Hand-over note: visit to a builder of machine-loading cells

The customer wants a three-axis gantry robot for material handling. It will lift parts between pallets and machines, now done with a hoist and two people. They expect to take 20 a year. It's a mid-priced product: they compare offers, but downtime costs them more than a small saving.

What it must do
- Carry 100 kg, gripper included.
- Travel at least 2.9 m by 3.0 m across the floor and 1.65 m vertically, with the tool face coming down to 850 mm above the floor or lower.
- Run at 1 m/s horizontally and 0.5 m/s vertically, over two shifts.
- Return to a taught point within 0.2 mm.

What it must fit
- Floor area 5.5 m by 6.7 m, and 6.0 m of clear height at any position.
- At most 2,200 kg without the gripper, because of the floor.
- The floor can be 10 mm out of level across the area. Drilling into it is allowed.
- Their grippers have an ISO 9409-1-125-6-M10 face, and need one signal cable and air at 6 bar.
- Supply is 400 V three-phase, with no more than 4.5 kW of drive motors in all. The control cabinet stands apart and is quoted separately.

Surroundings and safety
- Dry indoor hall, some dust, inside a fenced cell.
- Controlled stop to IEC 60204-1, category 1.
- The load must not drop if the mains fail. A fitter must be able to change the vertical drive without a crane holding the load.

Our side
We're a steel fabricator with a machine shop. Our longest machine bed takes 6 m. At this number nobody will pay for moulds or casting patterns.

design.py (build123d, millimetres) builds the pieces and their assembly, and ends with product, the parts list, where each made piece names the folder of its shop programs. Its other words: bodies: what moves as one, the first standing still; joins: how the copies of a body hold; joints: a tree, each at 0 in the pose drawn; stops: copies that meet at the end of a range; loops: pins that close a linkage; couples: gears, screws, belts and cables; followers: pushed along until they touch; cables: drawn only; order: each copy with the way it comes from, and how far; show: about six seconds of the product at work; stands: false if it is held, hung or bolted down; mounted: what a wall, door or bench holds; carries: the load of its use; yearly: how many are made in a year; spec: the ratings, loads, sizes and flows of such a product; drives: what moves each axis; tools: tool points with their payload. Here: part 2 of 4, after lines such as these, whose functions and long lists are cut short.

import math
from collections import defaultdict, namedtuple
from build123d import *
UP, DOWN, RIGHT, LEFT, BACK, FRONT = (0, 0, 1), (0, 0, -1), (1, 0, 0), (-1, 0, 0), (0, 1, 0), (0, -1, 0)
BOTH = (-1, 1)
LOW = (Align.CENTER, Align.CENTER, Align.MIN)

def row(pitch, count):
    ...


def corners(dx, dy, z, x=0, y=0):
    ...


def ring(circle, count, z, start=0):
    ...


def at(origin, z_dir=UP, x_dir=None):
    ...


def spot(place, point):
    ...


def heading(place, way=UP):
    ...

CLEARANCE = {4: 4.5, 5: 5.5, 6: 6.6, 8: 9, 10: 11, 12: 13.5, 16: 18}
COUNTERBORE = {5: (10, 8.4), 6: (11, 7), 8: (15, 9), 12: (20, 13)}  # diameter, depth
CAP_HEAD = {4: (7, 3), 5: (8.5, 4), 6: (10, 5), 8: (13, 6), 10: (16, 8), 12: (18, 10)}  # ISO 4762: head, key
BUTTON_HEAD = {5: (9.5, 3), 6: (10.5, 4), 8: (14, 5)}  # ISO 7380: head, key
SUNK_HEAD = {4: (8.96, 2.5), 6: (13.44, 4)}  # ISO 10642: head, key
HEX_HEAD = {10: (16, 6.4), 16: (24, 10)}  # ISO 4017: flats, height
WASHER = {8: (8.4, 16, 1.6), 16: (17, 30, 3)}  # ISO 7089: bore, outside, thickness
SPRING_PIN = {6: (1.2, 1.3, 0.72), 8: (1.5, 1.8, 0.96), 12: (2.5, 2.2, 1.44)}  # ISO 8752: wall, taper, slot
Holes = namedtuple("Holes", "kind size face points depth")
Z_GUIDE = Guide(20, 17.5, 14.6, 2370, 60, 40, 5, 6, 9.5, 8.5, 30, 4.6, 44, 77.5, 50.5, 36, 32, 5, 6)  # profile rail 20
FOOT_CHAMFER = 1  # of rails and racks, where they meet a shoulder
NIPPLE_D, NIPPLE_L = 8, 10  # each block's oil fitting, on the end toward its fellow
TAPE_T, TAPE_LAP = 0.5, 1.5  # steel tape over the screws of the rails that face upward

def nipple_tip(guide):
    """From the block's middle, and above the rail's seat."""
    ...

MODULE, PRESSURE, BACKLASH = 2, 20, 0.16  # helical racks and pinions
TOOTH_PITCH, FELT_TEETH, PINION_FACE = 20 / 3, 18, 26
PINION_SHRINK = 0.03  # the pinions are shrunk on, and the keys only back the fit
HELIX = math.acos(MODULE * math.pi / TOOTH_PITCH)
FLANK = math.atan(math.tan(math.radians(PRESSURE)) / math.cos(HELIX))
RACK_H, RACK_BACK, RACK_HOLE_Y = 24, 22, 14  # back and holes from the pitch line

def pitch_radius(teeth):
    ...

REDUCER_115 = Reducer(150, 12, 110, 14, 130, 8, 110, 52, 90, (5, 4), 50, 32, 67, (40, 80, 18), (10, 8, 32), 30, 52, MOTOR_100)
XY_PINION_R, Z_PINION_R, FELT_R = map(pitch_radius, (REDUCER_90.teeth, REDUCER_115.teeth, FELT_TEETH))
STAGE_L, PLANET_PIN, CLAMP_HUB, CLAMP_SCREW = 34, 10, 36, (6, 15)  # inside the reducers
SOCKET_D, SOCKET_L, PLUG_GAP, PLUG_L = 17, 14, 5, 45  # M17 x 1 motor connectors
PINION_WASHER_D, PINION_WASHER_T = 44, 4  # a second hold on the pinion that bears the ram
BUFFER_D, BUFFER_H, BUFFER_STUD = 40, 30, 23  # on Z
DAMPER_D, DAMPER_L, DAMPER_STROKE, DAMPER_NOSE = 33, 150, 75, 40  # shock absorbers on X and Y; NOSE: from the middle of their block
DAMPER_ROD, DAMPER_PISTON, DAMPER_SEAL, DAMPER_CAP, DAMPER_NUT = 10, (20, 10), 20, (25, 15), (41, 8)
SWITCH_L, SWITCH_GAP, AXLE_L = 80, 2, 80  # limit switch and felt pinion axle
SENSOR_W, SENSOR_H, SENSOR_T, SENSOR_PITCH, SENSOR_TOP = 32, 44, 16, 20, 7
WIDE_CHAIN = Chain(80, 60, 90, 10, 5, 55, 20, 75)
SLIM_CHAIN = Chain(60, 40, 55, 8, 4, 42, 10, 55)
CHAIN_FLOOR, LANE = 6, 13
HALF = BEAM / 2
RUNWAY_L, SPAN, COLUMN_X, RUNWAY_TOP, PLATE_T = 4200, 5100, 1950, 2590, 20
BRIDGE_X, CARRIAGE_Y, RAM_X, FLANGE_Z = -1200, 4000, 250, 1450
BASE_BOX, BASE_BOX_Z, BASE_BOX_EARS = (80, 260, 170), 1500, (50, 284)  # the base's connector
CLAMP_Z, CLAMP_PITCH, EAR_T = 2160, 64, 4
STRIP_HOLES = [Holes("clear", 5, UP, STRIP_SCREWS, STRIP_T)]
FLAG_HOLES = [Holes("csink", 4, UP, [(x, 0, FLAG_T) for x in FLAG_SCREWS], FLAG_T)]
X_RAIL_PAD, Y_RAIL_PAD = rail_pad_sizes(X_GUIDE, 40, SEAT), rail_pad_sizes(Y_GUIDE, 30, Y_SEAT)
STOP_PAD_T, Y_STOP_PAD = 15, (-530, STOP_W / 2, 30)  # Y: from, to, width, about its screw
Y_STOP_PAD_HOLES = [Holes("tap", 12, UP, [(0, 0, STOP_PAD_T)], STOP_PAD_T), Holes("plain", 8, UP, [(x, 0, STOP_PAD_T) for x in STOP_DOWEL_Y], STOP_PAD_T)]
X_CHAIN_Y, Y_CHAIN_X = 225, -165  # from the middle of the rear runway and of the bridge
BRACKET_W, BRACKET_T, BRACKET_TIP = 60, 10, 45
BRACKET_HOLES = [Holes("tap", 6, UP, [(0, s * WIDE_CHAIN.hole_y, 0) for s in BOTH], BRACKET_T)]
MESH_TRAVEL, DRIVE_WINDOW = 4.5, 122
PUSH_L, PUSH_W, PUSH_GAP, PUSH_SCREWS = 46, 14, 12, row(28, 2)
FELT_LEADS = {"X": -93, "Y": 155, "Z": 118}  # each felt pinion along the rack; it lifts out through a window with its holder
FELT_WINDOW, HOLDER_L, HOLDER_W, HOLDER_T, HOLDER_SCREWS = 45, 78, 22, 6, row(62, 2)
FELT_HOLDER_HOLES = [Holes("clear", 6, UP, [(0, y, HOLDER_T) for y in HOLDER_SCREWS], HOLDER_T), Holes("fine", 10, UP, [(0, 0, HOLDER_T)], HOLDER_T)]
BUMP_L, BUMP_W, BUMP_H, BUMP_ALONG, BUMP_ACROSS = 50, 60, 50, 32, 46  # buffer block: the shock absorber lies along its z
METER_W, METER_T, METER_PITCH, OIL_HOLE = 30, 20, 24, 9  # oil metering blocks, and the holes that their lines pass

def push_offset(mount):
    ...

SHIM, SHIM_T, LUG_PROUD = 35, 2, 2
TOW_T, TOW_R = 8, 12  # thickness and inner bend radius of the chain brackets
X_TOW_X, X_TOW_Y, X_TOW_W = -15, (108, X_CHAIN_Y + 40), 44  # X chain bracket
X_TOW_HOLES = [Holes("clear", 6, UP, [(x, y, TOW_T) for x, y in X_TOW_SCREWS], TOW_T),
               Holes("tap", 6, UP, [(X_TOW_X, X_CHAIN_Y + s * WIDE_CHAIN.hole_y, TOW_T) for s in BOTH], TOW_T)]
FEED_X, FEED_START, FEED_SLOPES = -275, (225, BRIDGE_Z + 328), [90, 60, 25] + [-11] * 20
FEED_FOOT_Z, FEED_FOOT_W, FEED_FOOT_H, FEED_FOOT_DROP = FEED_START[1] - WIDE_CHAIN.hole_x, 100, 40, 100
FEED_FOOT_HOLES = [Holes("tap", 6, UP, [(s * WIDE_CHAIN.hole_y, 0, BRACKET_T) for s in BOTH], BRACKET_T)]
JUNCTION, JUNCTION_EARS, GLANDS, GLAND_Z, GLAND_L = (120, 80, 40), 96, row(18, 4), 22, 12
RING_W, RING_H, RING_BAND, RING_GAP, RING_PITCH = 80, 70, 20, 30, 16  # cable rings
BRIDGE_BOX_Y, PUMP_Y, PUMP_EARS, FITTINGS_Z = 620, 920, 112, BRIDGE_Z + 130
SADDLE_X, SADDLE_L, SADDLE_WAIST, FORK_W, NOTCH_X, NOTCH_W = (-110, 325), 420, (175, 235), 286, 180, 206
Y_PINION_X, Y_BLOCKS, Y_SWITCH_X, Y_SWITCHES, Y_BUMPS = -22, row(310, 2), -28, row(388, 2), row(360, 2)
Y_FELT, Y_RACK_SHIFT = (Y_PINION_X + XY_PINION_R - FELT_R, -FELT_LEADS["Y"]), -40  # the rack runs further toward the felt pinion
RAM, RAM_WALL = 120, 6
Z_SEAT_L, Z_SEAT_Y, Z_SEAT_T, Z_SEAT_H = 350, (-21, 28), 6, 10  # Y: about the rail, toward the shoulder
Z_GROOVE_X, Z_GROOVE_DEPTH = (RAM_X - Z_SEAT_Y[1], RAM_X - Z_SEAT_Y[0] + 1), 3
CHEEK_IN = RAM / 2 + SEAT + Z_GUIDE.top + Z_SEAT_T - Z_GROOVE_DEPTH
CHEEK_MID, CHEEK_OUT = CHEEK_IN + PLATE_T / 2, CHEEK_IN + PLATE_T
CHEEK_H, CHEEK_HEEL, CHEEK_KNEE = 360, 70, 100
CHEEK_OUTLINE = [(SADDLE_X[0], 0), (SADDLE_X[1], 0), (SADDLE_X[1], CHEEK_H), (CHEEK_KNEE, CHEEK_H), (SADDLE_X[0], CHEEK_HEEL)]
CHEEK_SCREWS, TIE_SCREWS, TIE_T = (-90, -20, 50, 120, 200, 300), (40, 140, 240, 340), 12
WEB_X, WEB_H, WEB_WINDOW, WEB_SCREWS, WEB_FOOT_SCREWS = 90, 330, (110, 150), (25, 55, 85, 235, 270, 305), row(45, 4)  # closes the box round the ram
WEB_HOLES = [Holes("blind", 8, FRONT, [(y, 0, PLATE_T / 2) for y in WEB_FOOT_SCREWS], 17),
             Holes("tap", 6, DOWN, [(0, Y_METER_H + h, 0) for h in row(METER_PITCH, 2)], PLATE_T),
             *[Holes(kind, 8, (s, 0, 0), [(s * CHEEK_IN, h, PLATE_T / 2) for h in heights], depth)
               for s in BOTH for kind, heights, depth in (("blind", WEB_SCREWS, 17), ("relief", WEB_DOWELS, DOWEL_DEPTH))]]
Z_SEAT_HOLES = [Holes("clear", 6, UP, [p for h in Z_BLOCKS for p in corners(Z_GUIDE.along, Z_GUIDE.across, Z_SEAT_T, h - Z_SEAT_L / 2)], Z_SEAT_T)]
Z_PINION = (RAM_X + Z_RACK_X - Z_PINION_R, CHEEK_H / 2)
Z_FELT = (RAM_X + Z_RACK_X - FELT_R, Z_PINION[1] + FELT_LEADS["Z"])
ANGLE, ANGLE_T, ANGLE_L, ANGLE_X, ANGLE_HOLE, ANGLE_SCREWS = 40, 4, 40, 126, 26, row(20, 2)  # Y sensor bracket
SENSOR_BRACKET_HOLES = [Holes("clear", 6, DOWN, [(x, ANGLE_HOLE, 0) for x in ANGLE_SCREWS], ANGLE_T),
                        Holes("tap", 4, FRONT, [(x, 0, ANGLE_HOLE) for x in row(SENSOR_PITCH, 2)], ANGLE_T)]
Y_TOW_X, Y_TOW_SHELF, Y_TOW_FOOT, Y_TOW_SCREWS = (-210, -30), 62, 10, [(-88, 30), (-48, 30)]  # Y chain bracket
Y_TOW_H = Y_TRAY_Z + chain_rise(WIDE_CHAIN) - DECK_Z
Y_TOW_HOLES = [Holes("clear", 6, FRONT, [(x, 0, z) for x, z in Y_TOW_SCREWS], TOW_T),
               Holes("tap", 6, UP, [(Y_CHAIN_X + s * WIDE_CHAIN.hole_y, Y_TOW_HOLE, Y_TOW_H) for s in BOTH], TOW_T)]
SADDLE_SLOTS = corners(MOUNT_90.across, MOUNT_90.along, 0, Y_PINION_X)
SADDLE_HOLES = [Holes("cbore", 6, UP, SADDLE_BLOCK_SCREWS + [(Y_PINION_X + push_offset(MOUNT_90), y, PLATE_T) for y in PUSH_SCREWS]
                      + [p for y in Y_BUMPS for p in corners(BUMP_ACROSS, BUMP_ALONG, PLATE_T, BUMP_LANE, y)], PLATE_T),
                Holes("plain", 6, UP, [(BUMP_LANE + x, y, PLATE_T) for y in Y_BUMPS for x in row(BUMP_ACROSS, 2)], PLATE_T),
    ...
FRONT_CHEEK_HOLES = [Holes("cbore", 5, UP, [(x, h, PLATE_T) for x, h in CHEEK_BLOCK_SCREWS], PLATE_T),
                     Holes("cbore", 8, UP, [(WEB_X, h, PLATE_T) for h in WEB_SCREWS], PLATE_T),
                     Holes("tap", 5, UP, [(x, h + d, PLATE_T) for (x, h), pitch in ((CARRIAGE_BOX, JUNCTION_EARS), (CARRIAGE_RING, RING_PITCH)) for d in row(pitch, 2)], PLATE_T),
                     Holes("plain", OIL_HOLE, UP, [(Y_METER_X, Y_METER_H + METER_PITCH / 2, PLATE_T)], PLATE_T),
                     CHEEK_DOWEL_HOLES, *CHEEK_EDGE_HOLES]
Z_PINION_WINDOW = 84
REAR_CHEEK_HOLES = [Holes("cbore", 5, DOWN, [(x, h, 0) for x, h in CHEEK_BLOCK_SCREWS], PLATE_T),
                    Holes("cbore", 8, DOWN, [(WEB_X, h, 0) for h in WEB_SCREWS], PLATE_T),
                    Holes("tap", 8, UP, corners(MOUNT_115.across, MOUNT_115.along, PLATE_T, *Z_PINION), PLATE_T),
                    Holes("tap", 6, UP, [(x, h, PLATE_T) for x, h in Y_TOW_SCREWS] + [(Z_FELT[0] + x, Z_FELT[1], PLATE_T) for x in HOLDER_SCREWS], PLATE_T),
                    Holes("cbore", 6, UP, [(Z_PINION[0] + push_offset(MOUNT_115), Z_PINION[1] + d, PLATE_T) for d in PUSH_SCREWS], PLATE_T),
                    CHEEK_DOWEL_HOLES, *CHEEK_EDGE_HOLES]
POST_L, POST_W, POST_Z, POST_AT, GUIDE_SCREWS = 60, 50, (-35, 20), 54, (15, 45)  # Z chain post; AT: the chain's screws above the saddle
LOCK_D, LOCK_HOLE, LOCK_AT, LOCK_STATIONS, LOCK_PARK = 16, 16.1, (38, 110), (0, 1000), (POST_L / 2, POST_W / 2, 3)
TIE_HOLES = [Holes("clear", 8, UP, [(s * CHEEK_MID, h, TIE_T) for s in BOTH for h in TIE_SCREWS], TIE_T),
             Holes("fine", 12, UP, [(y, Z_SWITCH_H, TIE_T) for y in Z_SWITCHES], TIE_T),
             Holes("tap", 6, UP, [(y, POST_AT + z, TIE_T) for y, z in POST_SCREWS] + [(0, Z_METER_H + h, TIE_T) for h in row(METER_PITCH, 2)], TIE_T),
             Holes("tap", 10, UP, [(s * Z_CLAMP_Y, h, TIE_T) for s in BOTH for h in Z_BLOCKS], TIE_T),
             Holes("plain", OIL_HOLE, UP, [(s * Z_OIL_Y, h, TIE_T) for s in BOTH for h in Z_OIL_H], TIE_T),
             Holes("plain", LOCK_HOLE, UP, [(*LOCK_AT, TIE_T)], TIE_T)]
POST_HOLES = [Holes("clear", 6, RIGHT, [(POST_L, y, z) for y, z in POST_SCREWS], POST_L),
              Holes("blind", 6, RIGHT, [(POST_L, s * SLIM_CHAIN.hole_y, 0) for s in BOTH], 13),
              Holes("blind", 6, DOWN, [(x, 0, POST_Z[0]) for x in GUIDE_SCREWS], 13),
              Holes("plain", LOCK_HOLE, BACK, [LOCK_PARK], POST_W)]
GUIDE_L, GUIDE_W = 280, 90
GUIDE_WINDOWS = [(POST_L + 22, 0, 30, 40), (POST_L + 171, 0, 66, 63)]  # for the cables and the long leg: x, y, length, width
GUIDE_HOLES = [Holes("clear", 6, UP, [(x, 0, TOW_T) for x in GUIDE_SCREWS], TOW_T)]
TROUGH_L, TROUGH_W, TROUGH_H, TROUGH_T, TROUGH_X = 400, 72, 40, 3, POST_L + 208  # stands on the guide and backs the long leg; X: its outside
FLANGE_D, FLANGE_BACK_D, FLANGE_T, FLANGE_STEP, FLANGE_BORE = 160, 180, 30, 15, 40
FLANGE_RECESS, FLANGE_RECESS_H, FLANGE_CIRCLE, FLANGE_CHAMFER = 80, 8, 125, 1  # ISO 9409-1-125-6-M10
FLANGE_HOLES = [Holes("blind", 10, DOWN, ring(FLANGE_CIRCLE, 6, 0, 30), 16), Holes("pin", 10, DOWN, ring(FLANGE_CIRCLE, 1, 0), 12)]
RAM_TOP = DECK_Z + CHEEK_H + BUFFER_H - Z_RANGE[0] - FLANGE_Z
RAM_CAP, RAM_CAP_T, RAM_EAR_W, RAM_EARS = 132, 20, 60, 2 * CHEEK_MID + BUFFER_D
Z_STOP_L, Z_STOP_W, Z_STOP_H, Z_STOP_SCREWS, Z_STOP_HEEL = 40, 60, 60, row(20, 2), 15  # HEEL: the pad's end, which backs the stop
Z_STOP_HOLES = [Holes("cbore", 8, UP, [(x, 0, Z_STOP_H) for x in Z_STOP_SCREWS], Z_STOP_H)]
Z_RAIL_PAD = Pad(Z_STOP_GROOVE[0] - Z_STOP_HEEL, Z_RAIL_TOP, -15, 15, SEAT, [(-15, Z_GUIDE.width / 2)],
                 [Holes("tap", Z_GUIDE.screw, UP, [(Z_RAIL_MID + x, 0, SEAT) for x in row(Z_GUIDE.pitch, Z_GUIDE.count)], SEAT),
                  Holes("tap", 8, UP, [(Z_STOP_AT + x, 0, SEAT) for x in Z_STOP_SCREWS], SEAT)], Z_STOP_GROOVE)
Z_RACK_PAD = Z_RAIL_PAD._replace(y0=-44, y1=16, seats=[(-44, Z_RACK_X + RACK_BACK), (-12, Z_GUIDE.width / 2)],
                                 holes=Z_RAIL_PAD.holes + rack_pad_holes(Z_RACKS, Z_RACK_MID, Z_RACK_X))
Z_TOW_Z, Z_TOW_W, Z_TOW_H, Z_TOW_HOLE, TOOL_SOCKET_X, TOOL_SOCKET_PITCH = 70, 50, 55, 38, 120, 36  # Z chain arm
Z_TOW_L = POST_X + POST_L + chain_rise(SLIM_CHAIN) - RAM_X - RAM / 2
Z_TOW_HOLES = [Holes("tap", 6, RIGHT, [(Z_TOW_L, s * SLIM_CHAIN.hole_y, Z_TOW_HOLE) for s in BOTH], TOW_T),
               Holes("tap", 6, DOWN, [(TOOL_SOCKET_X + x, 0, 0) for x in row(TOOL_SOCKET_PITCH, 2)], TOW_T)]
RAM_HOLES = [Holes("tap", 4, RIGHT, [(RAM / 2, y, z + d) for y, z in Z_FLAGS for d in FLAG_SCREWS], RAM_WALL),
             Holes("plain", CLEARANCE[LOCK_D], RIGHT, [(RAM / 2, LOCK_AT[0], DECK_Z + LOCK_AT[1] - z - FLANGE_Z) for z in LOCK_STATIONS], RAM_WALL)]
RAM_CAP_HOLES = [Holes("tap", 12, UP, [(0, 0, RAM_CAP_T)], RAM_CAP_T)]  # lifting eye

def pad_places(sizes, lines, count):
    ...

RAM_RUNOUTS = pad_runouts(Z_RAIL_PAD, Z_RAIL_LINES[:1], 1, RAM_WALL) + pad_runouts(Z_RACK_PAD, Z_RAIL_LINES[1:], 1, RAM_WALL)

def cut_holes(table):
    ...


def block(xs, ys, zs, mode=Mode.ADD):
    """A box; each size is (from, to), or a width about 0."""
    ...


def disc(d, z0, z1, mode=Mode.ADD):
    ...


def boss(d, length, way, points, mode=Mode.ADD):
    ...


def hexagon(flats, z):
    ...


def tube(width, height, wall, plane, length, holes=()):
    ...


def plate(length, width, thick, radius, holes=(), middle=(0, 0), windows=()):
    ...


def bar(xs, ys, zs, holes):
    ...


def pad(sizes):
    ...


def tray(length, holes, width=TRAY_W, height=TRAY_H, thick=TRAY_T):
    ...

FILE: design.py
def make_y_rail_pad():
    return pad(Y_RAIL_PAD)


def make_y_stop_pad():
    return bar(Y_STOP_PAD[:2], Y_STOP_PAD[2], (0, STOP_PAD_T), Y_STOP_PAD_HOLES)


def make_bridge_tray_bracket():
    return bar(BRACKET_W, (HALF + Y_CHAIN_X, BRACKET_TIP), (-BRACKET_T, 0), BRACKET_HOLES)


def make_feed_chain_foot():
    wall, edge, top = -HALF - FEED_X, FEED_FOOT_W / 2, FEED_FOOT_H / 2
    with BuildPart() as foot:
        with BuildSketch():
            Polygon((-edge, top), (-edge, -top), (wall, -FEED_FOOT_DROP - BRACKET_W), (wall, -FEED_FOOT_DROP), (edge, top), align=None)
        extrude(amount=BRACKET_T)
        cut_holes(FEED_FOOT_HOLES)
    return foot.part


def make_feed_chain_bracket():
    return bar(2 * (WIDE_CHAIN.end_l - WIDE_CHAIN.hole_x), (HALF + FEED_X, BRACKET_TIP), (-BRACKET_T, 0), BRACKET_HOLES)


def make_x_chain_bracket():
    return plate(X_TOW_W, X_TOW_Y[1] - X_TOW_Y[0], TOW_T, 4, X_TOW_HOLES, (X_TOW_X, sum(X_TOW_Y) / 2))


# ================================================================ made pieces: carriage and ram
def saddle_outline():
    side = [(SADDLE_X[0], SADDLE_L / 2), (SADDLE_WAIST[0], SADDLE_L / 2), (SADDLE_WAIST[1], FORK_W / 2),
            (SADDLE_X[1], FORK_W / 2), (SADDLE_X[1], NOTCH_W / 2), (NOTCH_X, NOTCH_W / 2)]
    with BuildSketch() as outline:
        Polygon(*[(x, -y) for x, y in side], *reversed(side), align=None)
        fillet(outline.vertices(), 10)
    return outline.sketch


def make_saddle():
    with BuildPart() as saddle:
        extrude(saddle_outline(), PLATE_T)
        with BuildSketch():
            with Locations((Y_PINION_X, 0)):
                SlotCenterToCenter(MESH_TRAVEL, DRIVE_WINDOW)
            with Locations(SADDLE_SLOTS):
                SlotCenterToCenter(MESH_TRAVEL, CLEARANCE[8])
            with Locations(Y_FELT):
                Circle(FELT_WINDOW / 2)
        extrude(amount=PLATE_T, mode=Mode.SUBTRACT)
        cut_holes(SADDLE_HOLES)
    return saddle.part


def make_front_cheek():
    with BuildPart() as cheek:
        with BuildSketch():
            Polygon(*CHEEK_OUTLINE, align=None)
        extrude(amount=PLATE_T)
        block(Z_GROOVE_X, (0, CHEEK_H), (0, Z_GROOVE_DEPTH), Mode.SUBTRACT)
        cut_holes(FRONT_CHEEK_HOLES)
    return cheek.part


def make_rear_cheek():
    with BuildPart() as cheek:
        with BuildSketch():
            Polygon(*CHEEK_OUTLINE, align=None)
            with Locations(Z_PINION):
                Circle(Z_PINION_WINDOW / 2, mode=Mode.SUBTRACT)
            with Locations(Z_FELT):
                Circle(FELT_WINDOW / 2, mode=Mode.SUBTRACT)
        extrude(amount=PLATE_T)
        block(Z_GROOVE_X, (0, CHEEK_H), (PLATE_T - Z_GROOVE_DEPTH, PLATE_T), Mode.SUBTRACT)
        cut_holes(REAR_CHEEK_HOLES)
    return cheek.part


def make_z_block_seat():
    with BuildPart() as seat:
        block(Z_SEAT_L, Z_SEAT_Y, (0, Z_SEAT_T))
        block(Z_SEAT_L, (Z_GUIDE.block_w / 2, Z_SEAT_Y[1]), (0, Z_SEAT_H))
        cut_holes(Z_SEAT_HOLES)
    return seat.part


def make_carriage_web():
    with BuildPart() as web:
        with BuildSketch():
            with Locations((0, WEB_H / 2)):
                Rectangle(2 * CHEEK_IN, WEB_H)
                RectangleRounded(*WEB_WINDOW, 15, mode=Mode.SUBTRACT)  # to see the Z mesh
        extrude(amount=PLATE_T)
        cut_holes(WEB_HOLES)
    return web.part


def make_tie_plate():
    return plate(2 * CHEEK_OUT + 8, CHEEK_H, TIE_T, 5, TIE_HOLES, (0, CHEEK_H / 2))


def make_sensor_bracket():
    with BuildPart() as angle:
        block(ANGLE_L, (0, ANGLE), (0, ANGLE_T))
        block(ANGLE_L, (0, ANGLE_T), (0, ANGLE))
        cut_holes(SENSOR_BRACKET_HOLES)
    return angle.part


def make_y_chain_bracket():
    with BuildPart() as bracket:
        block(Y_TOW_X, (0, TOW_T), (Y_TOW_FOOT, Y_TOW_H))
        block(Y_TOW_X, (0, Y_TOW_SHELF), (Y_TOW_H - TOW_T, Y_TOW_H))
        for inset, radius in ((TOW_T, TOW_R), (0, TOW_R + TOW_T)):
            fillet(bracket.edges().filter_by(Axis.X).sort_by_distance((Y_CHAIN_X, inset, Y_TOW_H - inset))[0], radius)
        cut_holes(Y_TOW_HOLES)
    return bracket.part


def make_z_chain_post():
    return bar((0, POST_L), POST_W, POST_Z, POST_HOLES)


def make_z_chain_guide():
    return plate(GUIDE_L, GUIDE_W, TOW_T, 4, GUIDE_HOLES, (GUIDE_L / 2 + 2, 0), GUIDE_WINDOWS)


def make_z_chain_trough():
    return tray(TROUGH_L, (), TROUGH_W, TROUGH_H, TROUGH_T)


def make_ram_tube():
    return tube(RAM, RAM, RAM_WALL, Plane.XY.offset(FLANGE_T), RAM_TOP - FLANGE_T, RAM_HOLES + RAM_RUNOUTS)


def make_z_rail_pad():
    return pad(Z_RAIL_PAD)


def make_z_rack_pad():
    return pad(Z_RACK_PAD)


def make_ram_stop():
    return bar(Z_STOP_L, Z_STOP_W, (0, Z_STOP_H), Z_STOP_HOLES)


def make_ram_head_plate():
    with BuildPart() as head:
        with BuildSketch() as outline:
            Rectangle(RAM_CAP, RAM_CAP)
            Rectangle(RAM_EAR_W, RAM_EARS)  # the ears land on the upper buffers
            fillet(outline.vertices(), 12)
        extrude(amount=RAM_CAP_T)
        cut_holes(RAM_CAP_HOLES)
    return head.part


def make_tool_flange():
    with BuildPart() as flange:
        disc(FLANGE_D, 0, FLANGE_STEP)
        disc(FLANGE_BACK_D, FLANGE_STEP, FLANGE_T)
        disc(FLANGE_RECESS, 0, FLANGE_RECESS_H, Mode.SUBTRACT)
        Hole(FLANGE_BORE / 2)
        chamfer(flange.edges().filter_by(GeomType.CIRCLE).group_by(Axis.Z)[0], FLANGE_CHAMFER)
        cut_holes(FLANGE_HOLES)
    return flange.part


def make_z_chain_arm():
    with BuildPart() as arm:
        with BuildSketch(Plane.XZ):
            with Locations((Z_TOW_L / 2, Z_TOW_H)):
                RectangleRounded(Z_TOW_L, 2 * Z_TOW_H, TOW_R + TOW_T)
                RectangleRounded(Z_TOW_L - 2 * TOW_T, 2 * (Z_TOW_H - TOW_T), TOW_R, mode=Mode.SUBTRACT)
                Rectangle(2 * Z_TOW_L, 2 * Z_TOW_H, align=LOW[1:], mode=Mode.SUBTRACT)
        extrude(amount=Z_TOW_W / 2, both=True)
        cut_holes(Z_TOW_HOLES)
    return arm.part


# ================================================================ bought: guides, racks and pinions
def rail_section(guide, play):
    w, n, h = guide.width / 2 + play, guide.waist / 2 + play, guide.height
    side = [(w - FOOT_CHAMFER, -play), (w, FOOT_CHAMFER), (w, h * 0.45), (n, h * 0.58), (n, h * 0.68), (w, h * 0.8), (w, h * 0.95 + play), (w - h * 0.05, h + play)]
    with BuildSketch(Plane.YZ) as section:
        Polygon(*side, *[(-y, z) for y, z in reversed(side)], align=None)
    return section.sketch


def make_rail(guide, taped=True):
    with BuildPart() as rail:
        extrude(rail_section(guide, 0), guide.length / 2, both=True)
        with Locations([(x, 0, guide.height) for x in row(guide.pitch, guide.count)]):
            CounterBoreHole(guide.hole / 2, guide.head / 2, guide.sink, guide.height)
        if taped:
            add(make_rail_tape(guide), mode=Mode.SUBTRACT)
    return rail.part


def make_rail_tape(guide):
    return bar(guide.length, guide.head + 2 * TAPE_LAP, (guide.height - TAPE_T, guide.height), ())


def make_guide_block(guide):
    with BuildPart() as runner:
        block(guide.steel_l, guide.block_w, (guide.gap, guide.top))
        chamfer(runner.edges().filter_by(Axis.X).group_by(Axis.Z)[-1], 0.8)
        block(guide.block_l, guide.block_w - 2, (guide.gap, guide.top - 2))  # end caps with wipers
        extrude(rail_section(guide, 0.05), guide.block_l, both=True, mode=Mode.SUBTRACT)
        boss(guide.thread, guide.deep, DOWN, corners(guide.along, guide.across, guide.top), Mode.SUBTRACT)
        tip, height = nipple_tip(guide)
        boss(NIPPLE_D, NIPPLE_L, LEFT, [(tip, 0, height)])
    return runner.part


def make_rack(sizes):
    """Right-handed; the pitch line is the x axis, and a gap lies at each end."""
    lean = RACK_H * math.tan(HELIX)
    flanks = [(s * (TOOTH_PITCH / 4 - y * math.tan(FLANK)), y) for s, y in ((-1, -1.25 * MODULE), (-1, 1.25 * MODULE), (1, 1.25 * MODULE), (1, -1.25 * MODULE))]
    gaps = [(gap + x - lean / 2, y) for gap in row(TOOTH_PITCH, round(sizes.length / TOOTH_PITCH) + 3) for x, y in flanks]
    with BuildPart() as rack:
        block(sizes.length, (-MODULE, RACK_BACK), (0, RACK_H))
        chamfer(rack.edges().filter_by(Axis.X).sort_by_distance((0, RACK_BACK, 0))[0], FOOT_CHAMFER)
        cut_holes([Holes(kind, 6, UP, [(x, RACK_HOLE_Y, RACK_H) for x in xs], RACK_H) for kind, xs in (("cbore", sizes.screws), ("plain", sizes.dowels))])
        with BuildSketch():
            Polygon(*gaps, (gaps[-1][0], -2 * MODULE), (gaps[0][0], -2 * MODULE), align=None)
        extrude(amount=math.hypot(lean, RACK_H), dir=Vector(lean, 0, RACK_H).normalized(), mode=Mode.SUBTRACT)
    return rack.part


def helical_teeth(teeth, z0, z1):
    """Left-handed involute teeth; one points to +y at half the rack's height."""
    pitch_r = pitch_radius(teeth)
    base_r, tip_r, root_r = pitch_r * math.cos(FLANK), pitch_r + MODULE, pitch_r - 1.25 * MODULE
    twist = -math.tan(HELIX) / pitch_r

    def point(tooth, side, r):
        roll = math.acos(min(base_r / r, 1))
        half = (TOOTH_PITCH / 2 - BACKLASH) / (2 * pitch_r) + math.tan(FLANK) - FLANK - math.tan(roll) + roll
        turn = math.pi / 2 + math.tau * tooth / teeth + side * half + twist * (z0 - RACK_H / 2)
        return r * math.cos(turn), r * math.sin(turn)

    with BuildSketch(Plane.XY.offset(z0)) as section:
        with BuildLine():
            for k in range(teeth):
                for side in BOTH:
                    ThreePointArc(*[point(k, side, r) for r in (base_r, pitch_r, tip_r)])
                Line(point(k, -1, tip_r), point(k, 1, tip_r))
                Polyline(point(k, 1, base_r), point(k, 1, root_r), point(k + 1, -1, root_r), point(k + 1, -1, base_r))
        make_face()
    return Solid.extrude_linear_with_rotation(section.sketch.face(), (0, 0, z0), (0, 0, z1 - z0), math.degrees(twist * (z1 - z0)))

def make_pinion(reducer):
    width, height, _ = reducer.key
    with BuildPart() as pinion:
        add(helical_teeth(reducer.teeth, 1, 1 + PINION_FACE))
        disc(reducer.hub, 1 + PINION_FACE, reducer.reach - reducer.pilot_l - 1)
        disc(reducer.shaft - PINION_SHRINK, 0, reducer.reach, Mode.SUBTRACT)
        block(width, (0, (reducer.shaft + height) / 2 - 0.2), (0, reducer.reach), Mode.SUBTRACT)  # DIN 6885
    return pinion.part


def make_felt_pinion():
    with BuildPart() as felt:
        add(helical_teeth(FELT_TEETH, 2, RACK_H))
        disc(10.2, 0, RACK_H, Mode.SUBTRACT)
    return felt.part


def make_felt_axle():
    with BuildPart() as axle:
        disc(10, 0, AXLE_L)
        disc(18, 0, 1.8)
        disc(18, RACK_H + 0.2, RACK_H + 2)
        disc(4, AXLE_L - 10, AXLE_L, Mode.SUBTRACT)  # push-in port
        disc(2.5, RACK_H / 2, AXLE_L, Mode.SUBTRACT)
        boss(2, 6, BACK, [(0, 0, RACK_H / 2 + 2)], Mode.SUBTRACT)
    return axle.part


# ================================================================ bought: reducers (z = 0 at the output flange; teeth as pitch circles, simplified) and motors
def stage_sizes(reducer, stage):
    """Start along z, sun diameter and planet diameter; stage 0 is at the output."""
    sun = reducer.ring / (reducer.ratios[stage] - 1)
    return reducer.housing + stage * STAGE_L, sun, (reducer.ring - sun) / 2


def adapter_span(reducer):
    start = reducer.housing + len(reducer.ratios) * STAGE_L
    return start, start + reducer.adapter


def key_seat(reducer):
    """The floor of the keyway in the output shaft."""
    width, height, length = reducer.key
    return Plane((0, reducer.shaft / 2 - {6: 3.5, 10: 5}[width], 4 + length / 2 - reducer.reach), UP, BACK)


def carrier(reducer, stage):
    z, sun, planet = stage_sizes(reducer, stage)
    disc(reducer.ring - 6, z + 0.2, z + 12)
    boss(PLANET_PIN, 19, UP, ring(sun + planet, 3, z + 12))


def sun_gear(reducer, stage):
    z, sun, _ = stage_sizes(reducer, stage)
    disc(sun, z + 12.2, z + STAGE_L + 1)


def make_reducer_housing(reducer):
    with BuildPart() as housing:
        disc(reducer.pilot - 0.02, -reducer.pilot_l, 0)
        chamfer(housing.edges().sort_by(Axis.Z)[0], 1)
        disc(reducer.flange, 0, reducer.flange_t)
        disc(reducer.body, 0, reducer.housing)
        Hole(reducer.bearing[0] / 2 + 0.05)  # lip seal
        disc(reducer.bearing[1], 0, reducer.housing, Mode.SUBTRACT)
        boss(CLEARANCE[reducer.screw], reducer.flange_t, UP, ring(reducer.circle, 4, 0), Mode.SUBTRACT)
    return housing.part


def make_reducer_bearing(reducer):
    bore, outside, width = reducer.bearing
    with BuildPart() as bearing:
        disc(outside, 0, width)
        Hole(bore / 2 + 0.02)
        with BuildSketch(Plane.XY, Plane.XY.offset(width - 0.5)):
            Circle(outside / 2 - 3)
            Circle(bore / 2 + 3, mode=Mode.SUBTRACT)
        extrude(amount=0.5, mode=Mode.SUBTRACT)
    return bearing.part


def make_reducer_ring(reducer):
    with BuildPart() as gear:
        disc(reducer.body, reducer.housing, adapter_span(reducer)[0])
        disc(reducer.ring, reducer.housing, adapter_span(reducer)[0], Mode.SUBTRACT)
    return gear.part


def make_reducer_adapter(reducer):
    (z0, z1), motor = adapter_span(reducer), reducer.motor
    with BuildPart() as adapter:
        disc(reducer.body, z0, z1 - 20)
        with BuildSketch(Plane.XY.offset(z1)):
            RectangleRounded(reducer.body + 2, reducer.body + 2, 6)
        extrude(amount=-20)
        disc(CLAMP_HUB + 0.1, z0, z1, Mode.SUBTRACT)
        disc(CLAMP_HUB + 20, z0 + 12, z1, Mode.SUBTRACT)
        disc(motor.pilot + 0.04, z1 - 4, z1, Mode.SUBTRACT)
        boss(motor.screw, 16, DOWN, ring(motor.circle, 4, z1, 45), Mode.SUBTRACT)
        boss(10, reducer.body, RIGHT, [(*CLAMP_SCREW, z1 - 12)], Mode.SUBTRACT)  # way to the clamp screw
    return adapter.part


def make_reducer_output(reducer):
    with BuildPart() as output:
        disc(reducer.shaft, 0.5 - reducer.reach, 0)
        chamfer(output.edges().sort_by(Axis.Z)[0], 0.8)
        disc(reducer.bearing[0], -reducer.pilot_l - 2, reducer.housing + 1)
        carrier(reducer, 0)
        with BuildSketch(key_seat(reducer)):
            SlotOverall(reducer.key[2], reducer.key[0])
        extrude(amount=reducer.key[1], mode=Mode.SUBTRACT)
        disc(8, -reducer.reach, 20 - reducer.reach, Mode.SUBTRACT)
    return output.part


def make_reducer_first_carrier(reducer):
    with BuildPart() as first:
        sun_gear(reducer, 0)
        carrier(reducer, 1)
    return first.part


def make_reducer_planet(reducer, stage):
    with BuildPart() as planet:
        disc(stage_sizes(reducer, stage)[2] - 0.3, 0, 19)
        Hole(PLANET_PIN / 2)
    return planet.part


def make_reducer_input(reducer):
    (z0, z1), motor = adapter_span(reducer), reducer.motor
    with BuildPart() as hub:
        sun_gear(reducer, len(reducer.ratios) - 1)
        disc(CLAMP_HUB, z0 + 0.5, z1 - 6)
        disc(CLAMP_HUB + 12, z1 - 18, z1 - 6)  # slit clamp ring
        disc(motor.shaft, z1 - motor.shaft_l - 1, z1, Mode.SUBTRACT)
        block(1.5, (0, CLAMP_HUB), (z1 - motor.shaft_l - 1, z1), Mode.SUBTRACT)
        for d, length, way in ((9, 20, RIGHT), (CLEARANCE[5], CLAMP_SCREW[0], LEFT), (5, 30, LEFT)):
            boss(d, length, way, [(*CLAMP_SCREW, z1 - 12)], Mode.SUBTRACT)
    return hub.part


def make_key(reducer):
    with BuildPart() as key:
        with BuildSketch():
            SlotOverall(reducer.key[2], reducer.key[0])
        extrude(amount=reducer.key[1])
    return key.part


def motor_section(motor, z):
    with BuildSketch(Plane.XY.offset(z)) as section:
        Rectangle(motor.frame, motor.frame)
        with GridLocations(motor.frame, motor.frame, 2, 2):  # flutes over the flange screws
            RectangleRounded(0.4 * motor.frame, 0.4 * motor.frame, 8, mode=Mode.SUBTRACT)
    return section.sketch


def motor_sockets(motor):
    """Heights of the power and the encoder socket."""
    back = motor.shield + motor.stator
    return back - 16, back + motor.brake + motor.encoder / 2


def motor_socket(motor, z):
    boss(SOCKET_D, SOCKET_L, BACK, [(0, motor.frame / 2, z)])
    block(2, (motor.frame / 2 + PLUG_GAP, motor.frame), (z + 4, z + 6), Mode.SUBTRACT)  # keyway


def make_motor_flange(motor):
    with BuildPart() as shield:
        with BuildSketch():
            RectangleRounded(motor.frame, motor.frame, 5)
        extrude(amount=motor.flange)
        extrude(motor_section(motor, 0), motor.shield)
        disc(motor.pilot, -3, 0)
        Hole(motor.shaft / 2 + 0.03)
        boss(CLEARANCE[motor.screw], motor.flange, UP, ring(motor.circle, 4, 0, 45), Mode.SUBTRACT)
    return shield.part


def make_motor_stator(motor):
    back = motor.shield + motor.stator
    with BuildPart() as stator:
        extrude(motor_section(motor, motor.shield), motor.stator)
        disc(motor.rotor + 1, motor.shield, back - 6, Mode.SUBTRACT)
        disc(motor.shaft + 0.06, 0, back, Mode.SUBTRACT)
        motor_socket(motor, motor_sockets(motor)[0])
    return stator.part


def make_motor_brake(motor):
    back = motor.shield + motor.stator
    with BuildPart() as brake:
        extrude(motor_section(motor, back), motor.brake)
        disc(motor.shaft + 0.4, back, back + motor.brake, Mode.SUBTRACT)
    return brake.part


def make_motor_encoder(motor):
    back = motor.shield + motor.stator + motor.brake
    with BuildPart() as encoder:
        extrude(motor_section(motor, back), motor.encoder)
        chamfer(encoder.edges().group_by(Axis.Z)[-1], 2)
        disc(motor.rotor - 6, back, back + 14, Mode.SUBTRACT)
        motor_socket(motor, motor_sockets(motor)[1])
    return encoder.part


def make_motor_rotor(motor):
    back = motor.shield + motor.stator
    with BuildPart() as rotor:
        disc(motor.shaft, -motor.shaft_l, back + motor.brake + 8)
        disc(motor.rotor, motor.shield + 0.2, back - 6.2)
        disc(motor.rotor - 10, back + motor.brake + 8, back + motor.brake + 10)  # code disc
    return rotor.part


def make_motor_plug():
    with BuildPart() as plug:
        disc(22, 0, 14)
        disc(19, 14, PLUG_L - 8)
        extrude(hexagon(16, PLUG_L - 8), 8)
        disc(SOCKET_D, 0, SOCKET_L - PLUG_GAP, Mode.SUBTRACT)
    return plug.part


# ================================================================ bought: cable chains (along x, bending toward +z), sensors and fittings
def chain_cheeks(chain, pin_x, root_x, outer):
    """The two side plates round one hinge: the outer pair has the eyes, the inner pair the pins."""
    edge, half = chain.width / 2, chain.cheek / 2
    y0, y1 = (edge - half + 0.1, edge) if outer else (edge - chain.cheek, edge - half - 0.1)
    for s in BOTH:
        boss(chain.height, y1 - y0, (0, s, 0), [(pin_x, s * y0, 0)])
        block((pin_x, root_x), (s * y0, s * y1), chain.height)
        if outer:
            boss(chain.height / 4 + 0.2, half, (0, s, 0), [(pin_x, s * y0, 0)], Mode.SUBTRACT)
        else:
            boss(chain.height / 4, half - 1, (0, s, 0), [(pin_x, s * y1, 0)])


def make_chain_link(chain):
    web = (chain.height / 2 + 1, chain.pitch - chain.height / 2 - 1)
    with BuildPart() as link:
        block(web, chain.width, chain.height)
        block(web, chain.width - 2 * chain.cheek, chain.height, Mode.SUBTRACT)
        for s in BOTH:  # crossbars
            block(web, chain.width, (s * (chain.height / 2 - 8), s * (chain.height / 2 - 4)))
        chain_cheeks(chain, 0, chain.pitch / 2, True)
        chain_cheeks(chain, chain.pitch, chain.pitch / 2, False)
    return link.part


def make_chain_end(chain, way):
    """way -1: the end with pins, its floor outside the bend; way 1: the end with eyes, its floor inside."""
    body = (way * (chain.height / 2 + 1), way * chain.end_l)
    with BuildPart() as end:
        block(body, chain.width, chain.height)
        block(body, chain.width - 2 * chain.cheek, (-way * chain.height, way * (chain.height / 2 - CHAIN_FLOOR)), Mode.SUBTRACT)
        chain_cheeks(chain, 0, body[0], way > 0)
        with Locations([(body[1], y, 0) for y in row(LANE, (chain.width - 2 * chain.cheek) // LANE - 1)]):
            Box(14, 3, chain.height, mode=Mode.SUBTRACT)  # comb for the ties that relieve the cables
        boss(CLEARANCE[6], chain.height, (0, 0, way), [(way * chain.hole_x, s * chain.hole_y, 0) for s in BOTH], Mode.SUBTRACT)
    return end.part


def make_buffer_base():
    with BuildPart() as base:
        disc(BUFFER_D, 0, 3)
        disc(8, -BUFFER_STUD, 0)
    return base.part


def make_buffer():
    with BuildPart() as cushion:
        disc(BUFFER_D, 3, BUFFER_H)
        chamfer(cushion.edges().sort_by(Axis.Z)[-1], 4)
    return cushion.part


def make_shock_absorber():
    with BuildPart() as body:
        disc(DAMPER_D, -DAMPER_L, 0)
        disc(DAMPER_ROD + 0.06, -DAMPER_SEAL, 0, Mode.SUBTRACT)
        disc(DAMPER_PISTON[0] + 0.06, DAMPER_SEAL - DAMPER_L, -DAMPER_SEAL, Mode.SUBTRACT)
    return body.part


def make_shock_absorber_rod():
    with BuildPart() as rod:
        disc(DAMPER_CAP[0], DAMPER_STROKE, DAMPER_STROKE + DAMPER_CAP[1])
        chamfer(rod.edges().sort_by(Axis.Z)[-1], 1)
        disc(DAMPER_ROD, -DAMPER_SEAL, DAMPER_STROKE)
        disc(DAMPER_PISTON[0], -DAMPER_SEAL - DAMPER_PISTON[1], -DAMPER_SEAL)
    return rod.part


LOCK_GRIP, LOCK_TIP, LOCK_BALL, LOCK_OVER, LOCK_SHOULDER, LOCK_ST = 50, 14, 5, 19, 21, 3  # ball lock pin
LOCK_HL, LOCK_HW, LOCK_HH, LOCK_BUTTON, LOCK_TRAVEL = 50, 22, 18, 10, 4


def make_lock_pin():
    up, down = (Align.CENTER, Align.CENTER, Align.MIN), (Align.CENTER, Align.CENTER, Align.MAX)
    with BuildPart() as pin:
        Cylinder(LOCK_D / 2, LOCK_GRIP + LOCK_TIP, align=down)
        chamfer(pin.edges().sort_by(Axis.Z)[0], 0.15 * LOCK_D)
        Cylinder(LOCK_SHOULDER / 2, LOCK_ST, align=up)
        Cylinder(LOCK_D / 2, LOCK_ST + LOCK_HH / 2, align=up)  # the stem, fast in the handle
        side = LOCK_OVER / 2 - LOCK_BALL / 2
        with Locations((side, 0, -LOCK_GRIP - LOCK_BALL / 2), (-side, 0, -LOCK_GRIP - LOCK_BALL / 2)):
            Sphere(LOCK_BALL / 2)
    return pin.part


def make_lock_handle():
    with BuildPart() as handle:
        with BuildSketch(Plane.XY.offset(LOCK_ST)):
            RectangleRounded(LOCK_HL, LOCK_HW, LOCK_HW / 2 - 0.01)
        extrude(amount=LOCK_HH)
        fillet(handle.faces().sort_by(Axis.Z)[-1].edges() + handle.faces().sort_by(Axis.Z)[0].edges(), 1.5)
        with Locations((0, 0, LOCK_ST)):
            Cylinder(LOCK_D / 2, LOCK_HH, mode=Mode.SUBTRACT)
        with Locations((0, 0, LOCK_ST + LOCK_HH)):  # the button's pocket
            Cylinder(LOCK_BUTTON / 2 + 0.15, 2 * (LOCK_TRAVEL + 2.2), mode=Mode.SUBTRACT)
    return handle.part


def make_lock_button():
    with BuildPart() as button:
        with Locations((0, 0, LOCK_ST + LOCK_HH - 2)):
            Cylinder(LOCK_BUTTON / 2, LOCK_TRAVEL + 3, align=(Align.CENTER, Align.CENTER, Align.MIN))
        fillet(button.edges().sort_by(Axis.Z)[-1], 0.6)
    return button.part


def make_limit_switch():
    with BuildPart() as switch:
        disc(10.5, 0, 2)
        disc(12, 2, SWITCH_L - 5)
        disc(8, 2, SWITCH_L)
    return switch.part


def make_reference_sensor():
    return plate(SENSOR_W, SENSOR_H, SENSOR_T, 5, [Holes("clear", 4, UP, [(x, 0, SENSOR_T) for x in row(SENSOR_PITCH, 2)], SENSOR_T)], (0, SENSOR_TOP - SENSOR_H / 2))


LANES, LAYER = row(LANE, 5), 7  # cables lie in five lanes and two layers
POWER_D, ENCODER_D, SIGNAL_D, AIR_D, SENSOR_D, OIL_D = 10, 8, 8, 10, 5, 4


def make_base_connector():
    width, height, depth = BASE_BOX
    with BuildPart() as box:
        block(width, height, (0, depth))
        fillet(box.edges().filter_by(Axis.Z), 6)
        block(width, height + 48, (0, EAR_T))
        boss(CLEARANCE[5], EAR_T, UP, corners(*BASE_BOX_EARS, 0), Mode.SUBTRACT)
        block(width + 4, height + 4, (depth - 12, depth - 4))  # rim of the lid
        for y in row(120, 2):  # keyed sockets for the cabinet's power and signal leads
            block(44, (y - 48, y + 48), (depth, depth + 24))
            block(34, (y - 43, y + 43), (depth + 8, depth + 24), Mode.SUBTRACT)
            block((11, 17), (y + 37, y + 43), (depth, depth + 24))
        boss(18, 24, FRONT, [(0, -height / 2, depth / 2)])  # air inlet
        for s, d in zip(BOTH, (POWER_D, ENCODER_D)):
            boss(d + 0.4, 12, FRONT, [(-s * LAYER, height / 2, X_CHAIN_Y - HALF + v) for v in LANES], Mode.SUBTRACT)
    return box.part


def make_cable_clamp():
    with BuildPart() as clamp:
        block(44, 30, (0, X_CHAIN_Y - HALF + 42))
        block(CLAMP_PITCH + 20, 30, (0, EAR_T))
        boss(CLEARANCE[5], EAR_T, UP, [(x, 0, 0) for x in row(CLAMP_PITCH, 2)], Mode.SUBTRACT)
        for s, d in zip(BOTH, (POWER_D, ENCODER_D)):
            boss(d + 0.4, 30, FRONT, [(-s * LAYER, 15, X_CHAIN_Y - HALF + v) for v in LANES], Mode.SUBTRACT)
    return clamp.part


def make_cable_ring():
    with BuildPart() as holder:
        with BuildSketch(Plane.YZ):
            with Locations((0, EAR_T + RING_H / 2)):
                RectangleRounded(RING_W + 2 * EAR_T, RING_H + 2 * EAR_T, 2 * EAR_T)
                RectangleRounded(RING_W, RING_H, EAR_T, mode=Mode.SUBTRACT)
                Rectangle(RING_GAP, RING_H, align=LOW[1:], mode=Mode.SUBTRACT)
        extrude(amount=RING_BAND / 2, both=True)
        boss(CLEARANCE[5], EAR_T, UP, [(0, y, 0) for y in row(RING_PITCH, 2)], Mode.SUBTRACT)
    return holder.part


def make_junction_box():
    length, width, depth = JUNCTION
    with BuildPart() as box:
        block(length, width, (0, depth))
        fillet(box.edges().filter_by(Axis.Z), 4)
        block(length + 2, width + 2, (depth - 8, depth - 3))  # rim of the lid
        block(24, JUNCTION_EARS + 16, (0, EAR_T))
        boss(CLEARANCE[5], EAR_T, UP, [(0, y, 0) for y in row(JUNCTION_EARS, 2)], Mode.SUBTRACT)
        for s in BOTH:
            boss(15, GLAND_L, (s, 0, 0), [(s * length / 2, y, GLAND_Z) for y in GLANDS])
    return box.part


PUMP_W, PUMP_PORT_Y, PUMP_PORTS = 70, -32, (22, 39, 56)  # ports: from the wall


def make_oil_pump():
    with BuildPart() as pump:
        block(PUMP_W, (-45, 12), (0, 68))
        fillet(pump.edges().filter_by(Axis.Y), 5)
        block(PUMP_EARS + 18, 22, (0, EAR_T))
        boss(CLEARANCE[5], EAR_T, UP, [(x, 0, 0) for x in row(PUMP_EARS, 2)], Mode.SUBTRACT)
        boss(58, 60, BACK, [(0, 12, 33)])  # cartridge
        for s, ports in zip(BOTH, (PUMP_PORTS[1:2], PUMP_PORTS)):
            boss(10, GLAND_L, (s, 0, 0), [(s * PUMP_W / 2, PUMP_PORT_Y, z) for z in ports])
        boss(12, GLAND_L, RIGHT, [(PUMP_W / 2, GLANDS[1], GLAND_Z)])
    return pump.part


def make_metering_block(outlets):
    """Three ports on its left, and the rest on its right; one of them is the inlet."""
    with BuildPart() as meter:
        block(METER_W, METER_PITCH + 16, (0, METER_T))
        boss(CLEARANCE[6], METER_T, UP, [(0, y, 0) for y in row(METER_PITCH, 2)], Mode.SUBTRACT)
        for s, count in zip(BOTH, (3, outlets - 2)):
            boss(9, GLAND_L, (s, 0, 0), [(s * METER_W / 2, y, METER_T / 2) for y in row(METER_PITCH / 2, count)])
    return meter.part


TOOL_SOCKET = (60, 44, 24)
AIR_VALVE_D, AIR_VALVE_L = 16, 35  # non-return valve in the socket's air inlet


def make_tool_socket():
    length, width, depth = TOOL_SOCKET
    with BuildPart() as socket:
        block(length, width, (0, depth))
        boss(CLEARANCE[6], depth, UP, [(x, 0, 0) for x in row(TOOL_SOCKET_PITCH, 2)], Mode.SUBTRACT)
        boss(14, GLAND_L, RIGHT, [(length / 2, s * SLIM_CHAIN.hole_y, depth / 2) for s in BOTH])
        boss(AIR_VALVE_D, AIR_VALVE_L, RIGHT, [(length / 2 + GLAND_L, -SLIM_CHAIN.hole_y, depth / 2)])
        outlets = [(s * SLIM_CHAIN.hole_y, -width / 2 - GLAND_L, depth / 2) for s in BOTH]  # to the rear, clear of the flange
        boss(14, GLAND_L, BACK, outlets)
        boss(8, 10, BACK, outlets, Mode.SUBTRACT)
    return socket.part


# ================================================================ bought: fasteners
def make_cap_screw(size, length):
    with BuildPart() as screw:
        disc(size, -length, 0)
        disc(CAP_HEAD[size][0], 0, size)
        extrude(hexagon(CAP_HEAD[size][1], size), -0.55 * size, mode=Mode.SUBTRACT)
    return screw.part


def make_button_screw(size, length):
    head, key = BUTTON_HEAD[size]
    with BuildPart() as screw:
        with BuildSketch(Plane.XZ):
            with BuildLine():
                side = Polyline((0.3 * head, 0.55 * size), (0, 0.55 * size), (0, -length), (size / 2, -length), (size / 2, 0), (head / 2, 0))
                RadiusArc(side @ 0, side @ 1, 0.6 * head)
            make_face()
        revolve()
        extrude(hexagon(key, 0.55 * size), -0.35 * size, mode=Mode.SUBTRACT)
    return screw.part


def make_sunk_screw(size, length):
    head, key = SUNK_HEAD[size]
    with BuildPart() as screw:
        disc(size, -length, 0)
        Cone(size / 2, head / 2, (head - size) / 2, align=(Align.CENTER, Align.CENTER, Align.MAX))
        extrude(hexagon(key, 0), -0.4 * size, mode=Mode.SUBTRACT)
    return screw.part


def make_hex_screw(size, length):
    flats, height = HEX_HEAD[size]
    with BuildPart() as bolt:
        disc(size, -length, 0)
        extrude(hexagon(flats, 0), height)
    return bolt.part


def make_set_screw(size, length):
    with BuildPart() as screw:
        disc(size, -length, 0)
        extrude(hexagon(size / 2, 0), -size / 2, mode=Mode.SUBTRACT)
    return screw.part


def make_nut(size, flats, height):
    with BuildPart() as nut:
        extrude(hexagon(flats, 0), height)
        Hole(size / 2)
    return nut.part


def make_washer(size):
    with BuildPart() as washer:
        disc(WASHER[size][1], 0, WASHER[size][2])
        Hole(WASHER[size][0] / 2)
    return washer.part


def make_shim_pack():
    with BuildPart() as shim:
        block(SHIM, SHIM, (0, SHIM_T))
        Hole(CLEARANCE[12] / 2)
        block(CLEARANCE[12], (0, SHIM), (0, SHIM_T), Mode.SUBTRACT)
    return shim.part


def make_dowel(size, length):
    wall, taper, slot = SPRING_PIN[size]
    with BuildPart() as dowel:
        with Locations((0, 0, -length / 2)):
            Cylinder(size / 2, length)
            chamfer(dowel.edges().filter_by(GeomType.CIRCLE), taper, 0.5 * wall)
            Cylinder(size / 2 - wall, length, mode=Mode.SUBTRACT)
        with Locations((0, -size / 2, -length / 2)):
            Box(slot, size, length, mode=Mode.SUBTRACT)
    return dowel.part


def make_eye_bolt():
    with BuildPart() as eye:  # DIN 580 M12
        disc(12, -20.5, 0)
        disc(30, 0, 10)
        with Locations((0, 0, 26)):
            Torus(21, 6, rotation=(90, 0, 0))
        disc(40, -2, 0, Mode.SUBTRACT)
        disc(12, -2, 0)
    return eye.part


# ================================================================ putting it together
PLACES, BODIES = defaultdict(list), defaultdict(list, frame=[])
JOINS, JOINTS, COUPLES, FOLLOWERS, LOOPS, STOPS, ORDER = [], [], [], [], [], [], []
BRIDGE, CARRIAGE = Pos(BRIDGE_X, 0, 0), Pos(BRIDGE_X, CARRIAGE_Y, 0)


def new_copy(piece, place, body):
    PLACES[piece].append(place)
    BODIES[body].append(name := f"{piece}-{len(PLACES[piece])}")
    return name


def copies(piece, shape):
    return [place * shape for place in PLACES[piece]]


class Bench:
    """Places copies on one body and notes the steps: of the robot itself, or of a named group that is built aside."""

    def __init__(self, body, group=None):
        self.body, self.group, self.steps = body, group, [] if group else ORDER

    def step(self, names, way, travel):
        self.steps.append({"put": names, "from": way, "travel": travel} if self.steps else {"put": names})
        return names

    def put(self, piece, place, way=None, travel=60, weld=(), body=None):
        name, = self.step([new_copy(piece, place, body or self.body)], way or heading(place), travel)
        JOINS.extend([name, other, "weld"] for other in weld)  # MAG fillets; stitched along the pads
        return name

    def unit(self, parts, way, travel=60):
        return self.step([new_copy(piece, place, body or self.body) for piece, place, body in parts], way, travel)

    def fasten(self, piece, place, points, face=UP, lift=0, travel=50):
        names = [new_copy(piece, place * at(p, face) * Pos(0, 0, lift), self.body) for p in points]
        return self.step(names, heading(place, face), travel)

    def screw(self, piece, place, holes):
        return self.fasten(piece, place, holes.points, holes.face, -COUNTERBORE[holes.size][1] if holes.kind == "cbore" else 0)

    def dowel(self, piece, place, points, lift, into):
        names = self.step([new_copy(piece, place * at(p, UP, BACK) * Pos(0, 0, lift), self.body) for p in points], heading(place), 50)
        JOINS.extend([name, into, "press"] for name in names)  # a spring pin grips both pieces

    def take(self, other, *path):
        self.steps += [{"group": other.group, "steps": other.steps}, {"put": ["@" + other.group], "path": path}]


def hinge(name, on, place, way=UP, **more):
    JOINTS.append({"name": name, "type": "hinge", "on": on, "moves": name, "at": tuple(place.position), "axis": heading(place, way), **more})


def slide(name, on, moves, point, axis, travel):
    JOINTS.append({"name": name, "type": "slide", "on": on, "moves": moves, "at": point, "axis": axis, "range": travel})


def weld_pads(bench, piece, sizes, base, lines, count, beam):
    return [bench.put(piece, base * p, weld=[beam]) for p in pad_places(sizes, lines, count)]


def fit_rail(bench, axis, guide, seat, screw, blocks, body):
    """blocks: their places along the rail; they run on from its -x end."""
    rail = bench.put(f"{axis} rail", seat)
    bench.fasten(screw, seat, [(x, 0, guide.height - guide.sink) for x in row(guide.pitch, guide.count)])
    if heading(seat) == UP:
        JOINS.append([bench.put(f"{axis} rail tape", seat), rail, "glue"])
    for x, turn in zip(sorted(blocks, reverse=True), (180, 0)):
        bench.put(f"{axis} guide block", seat * Pos(x, 0, 0) * Rot(0, 0, turn), heading(seat, LEFT), x + guide.length / 2 + nipple_tip(guide)[0] + 2, body=body)


def fit_racks(bench, seat, lengths):
    racks = []
    for rack, middle in lengths:
        place = seat * Pos(middle, 0, 0)
        racks.append((bench.put(rack.piece, place), place))
        bench.fasten("Cap screw M6x25", place, [(x, RACK_HOLE_Y, RACK_H - COUNTERBORE[6][1]) for x in rack.screws])
        bench.dowel("Dowel 6x30", place, [(x, RACK_HOLE_Y, 0) for x in rack.dowels], RACK_H - 4, racks[-1][0])
    return racks


def fit_buffer(bench, place):
    return bench.unit([("Buffer base", place, None), ("Buffer", place, None)], heading(place), BUFFER_STUD + 10)[1]


def fit_shock_absorber(bench, under, carrier, axis, end, stop):
    """under: the carrier's underside, over the block's middle, x toward the stop."""
    middle = under * Pos(0, 0, -BUMP_H / 2) * at((0, 0, 0), RIGHT)
    bench.put("Buffer block", middle, DOWN)
    bench.fasten("Cap screw M6x25", under, corners(BUMP_ALONG, BUMP_ACROSS, PLATE_T - COUNTERBORE[6][1]))
    bench.dowel("Dowel 6x30", under, [(0, y, 0) for y in row(BUMP_ACROSS, 2)], 15, carrier)
    nose, plunger = middle * Pos(0, 0, DAMPER_NOSE), f"shock absorber {len(PLACES['Shock absorber']) + 1}"
    body, rod = bench.unit([("Shock absorber", nose, None), ("Shock absorber rod", nose, plunger)], heading(nose), DAMPER_L)
    bench.put("Shock absorber nut", middle * Pos(0, 0, BUMP_L / 2), travel=DAMPER_L)
    slide(plunger, bench.body, plunger, spot(nose, (0, 0, -DAMPER_SEAL / 2)), heading(nose), (-DAMPER_STROKE, 0))
    FOLLOWERS.append({"joint": plunger, "between": [rod, stop], "toward": 1})  # its return spring is inside
    STOPS.extend([{"joint": axis, "at": end, "between": [rod, stop]}, *({"joint": plunger, "at": value, "between": [rod, body]} for value in (-DAMPER_STROKE, 0))])


def fit_switch(bench, tip, seat):
    """A barrel switch looks along -z of tip; its nut locks at the height seat."""
    bench.put("Limit switch", tip, travel=SWITCH_L)
    bench.put("Thin nut M12x1", tip * Pos(0, 0, seat), travel=SWITCH_L)


def fit_flag(bench, place):
    bench.put("Limit flag", place)
    bench.screw("Countersunk screw M4x12", place, FLAG_HOLES[0])


def fit_strip(bench, place):
    bench.put("Reference strip", place)
    bench.screw("Button screw M5x10", place, STRIP_HOLES[0])


def fit_sensor(bench, place):
    bench.put("Reference sensor", place, travel=10)
    bench.fasten("Cap screw M4x20", place, [(x, 0, SENSOR_T) for x in row(SENSOR_PITCH, 2)], travel=25)


def fit_fitting(bench, piece, place, pitch):
    bench.put(piece, place)
    bench.fasten("Button screw M5x10", place, [(0, y, EAR_T) for y in row(pitch, 2)], travel=90)


def fit_metering_block(bench, piece, place):
    bench.put(piece, place)
    bench.fasten("Cap screw M6x30", place, [(0, y, METER_T) for y in row(METER_PITCH, 2)])


def fit_push_block(bench, place, mount, side):
    """place: on the carrier's face, level with the pinion; side: 1 if the block stands above that face, -1 below."""
    middle = place * Pos(0, push_offset(mount), side * PUSH_W / 2)
    bench.put("Push block", middle, heading(place, (0, 0, side)), 20)
    bench.fasten("Cap screw M6x25", place, [(x, push_offset(mount), 0) for x in PUSH_SCREWS], (0, 0, -side), PLATE_T - COUNTERBORE[6][1], 35)
    bench.fasten("Nut M6", middle, [(0, -PUSH_W / 2, 0)], FRONT, travel=10)
    bench.fasten("Push screw M6x35", middle, [(0, PUSH_W / 2 + PUSH_GAP, 0)], FRONT, 35, 36)


def fit_drive(bench, name, deck, drop, reducer, rack_middle, plugs):
    """deck: on the pinion's axis in the carrier's outer face, x along the rack, +y toward it. drop: from there to the rack's seat. plugs: their angle from +y."""
    axis, motor, carriage = "Z" if reducer is REDUCER_115 else "XY", reducer.motor, bench.body
    out, rotor, first, felt = (f"{name} {part}" for part in ("pinion", "rotor", "first stage", "felt pinion"))
    place, radius, lead = deck * Pos(0, 0, -drop), pitch_radius(reducer.teeth), FELT_LEADS[name[0]]
    rolled = (place.inverse() * rack_middle).position.X * -1
    spin, up, down = Rot(0, 0, math.degrees(rolled / radius)), heading(place), heading(place, DOWN)
    flange = place * Pos(0, 0, reducer.reach + 1)
    port = flange * Rot(0, 0, plugs + 90)  # the way to the clamp screw lies under the plugs
    drive = Bench(carriage, f"{name} drive")

    parts = [(f"{axis} reducer output", flange * spin, out), (f"{axis} reducer input", port, rotor)]
    parts += [(f"{axis} reducer first carrier", flange, first)] * (len(reducer.ratios) - 1)
    parts += [(f"{axis} reducer {part}", flange, None) for part in ("housing", "ring")] + [(f"{axis} reducer adapter", port, None)]
    parts += [(f"{axis} reducer bearing", flange * Pos(0, 0, z), None) for z in (0, reducer.housing - reducer.bearing[2])]
    for stage, piece, body in list(zip(range(len(reducer.ratios)), ("planet", "first planet"), (out, first))):
        z, sun, planet = stage_sizes(reducer, stage)
        parts += [(f"{axis} reducer {piece}", (flange if stage else flange * spin) * Pos(*p), body) for p in ring(sun + planet, 3, z + 12)]
    shaft, hub, middle = drive.unit(parts, up)[:3]
    key = flange * spin * key_seat(reducer).location
    drive.put(f"{axis} key", key, travel=12, body=out)
    pinion = drive.put(f"{axis} pinion", place * spin, down, body=out)
    JOINS.append([pinion, shaft, "press"])
    if axis == "Z":
        drive.put("Pinion retainer", place * at((0, 0, 1), DOWN), body=out)
        drive.put("Pinion screw, thread lock", place * at((0, 0, 1 - PINION_WASHER_T), DOWN), body=out)
    bench.take(drive, tuple(120 * v for v in up))
    bench.fasten({6: "Cap screw M6x20", 8: "Cap screw M8x25"}[reducer.screw], flange, ring(reducer.circle, 4, reducer.flange_t), travel=200)

    face = flange * Pos(0, 0, adapter_span(reducer)[1]) * Rot(0, 0, plugs)
    parts = [(f"{axis} servo motor stator", face, None), (f"{axis} servo motor rotor", face, rotor)]
    parts += [(f"{axis} servo motor {part}", face, None) for part in ("flange", "encoder", "brake")]
    stator, armature = bench.unit(parts, up)[:2]
    bench.put("Cap screw M5x20", port * at((*CLAMP_SCREW, adapter_span(reducer)[1] - 12), RIGHT), travel=80, body=rotor)
    JOINS.append([hub, armature, "clamp"])
    bench.fasten(f"Cap screw M{motor.screw}x20", face, ring(motor.circle, 4, motor.flange, 45), travel=200)
    bench.fasten("Motor plug", face, [(0, motor.frame / 2 + PLUG_GAP, z) for z in motor_sockets(motor)], BACK)

    oiler, holder = Bench(carriage, f"{name} oiler"), deck * Pos(lead, radius - FELT_R, 0)
    axle = holder * Pos(0, 0, -drop)
    oiler.put("Felt holder", holder)
    wheel = oiler.unit([("Felt pinion axle", axle, None), ("Felt pinion", axle * Rot(0, 0, math.degrees((rolled + lead) / FELT_R)), felt)], down, AXLE_L)[1]
    oiler.put("Thin nut M10x1", holder * Pos(0, 0, HOLDER_T))
    bench.take(oiler, tuple(AXLE_L * v for v in up))
    bench.screw("Cap screw M6x16", holder, FELT_HOLDER_HOLES[0])

    hinge(out, carriage, flange * Pos(0, 0, reducer.housing / 2))
    hinge(rotor, carriage, face * Pos(0, 0, motor.shield))
    hinge(felt, carriage, axle * Pos(0, 0, RACK_H / 2))
    train = [(out, shaft)] + [(first, middle)] * (len(reducer.ratios) - 1) + [(rotor, hub)]
    if len(train) > 2:
        hinge(first, carriage, flange * Pos(0, 0, reducer.housing + STAGE_L))
    for (slow, a), (fast, b), ratio in zip(train, train[1:], reducer.ratios):
        COUPLES.append({"follows": fast, "drive": slow, "ratio": ratio, "between": [b, a], "unit": True})
    return {"by": [stator, armature], "wheels": [(out, pinion, radius, place), (felt, wheel, FELT_R, axle)]}


def mesh(drive, axis, sense, racks):
    for body, wheel, radius, place in drive["wheels"]:
        rack = min(racks, key=lambda r: (r[1].position - place.position).length)[0]
        COUPLES.insert(0, {"follows": body, "drive": axis, "ratio": sense * math.degrees(1 / radius), "between": [wheel, rack], "unit": True})
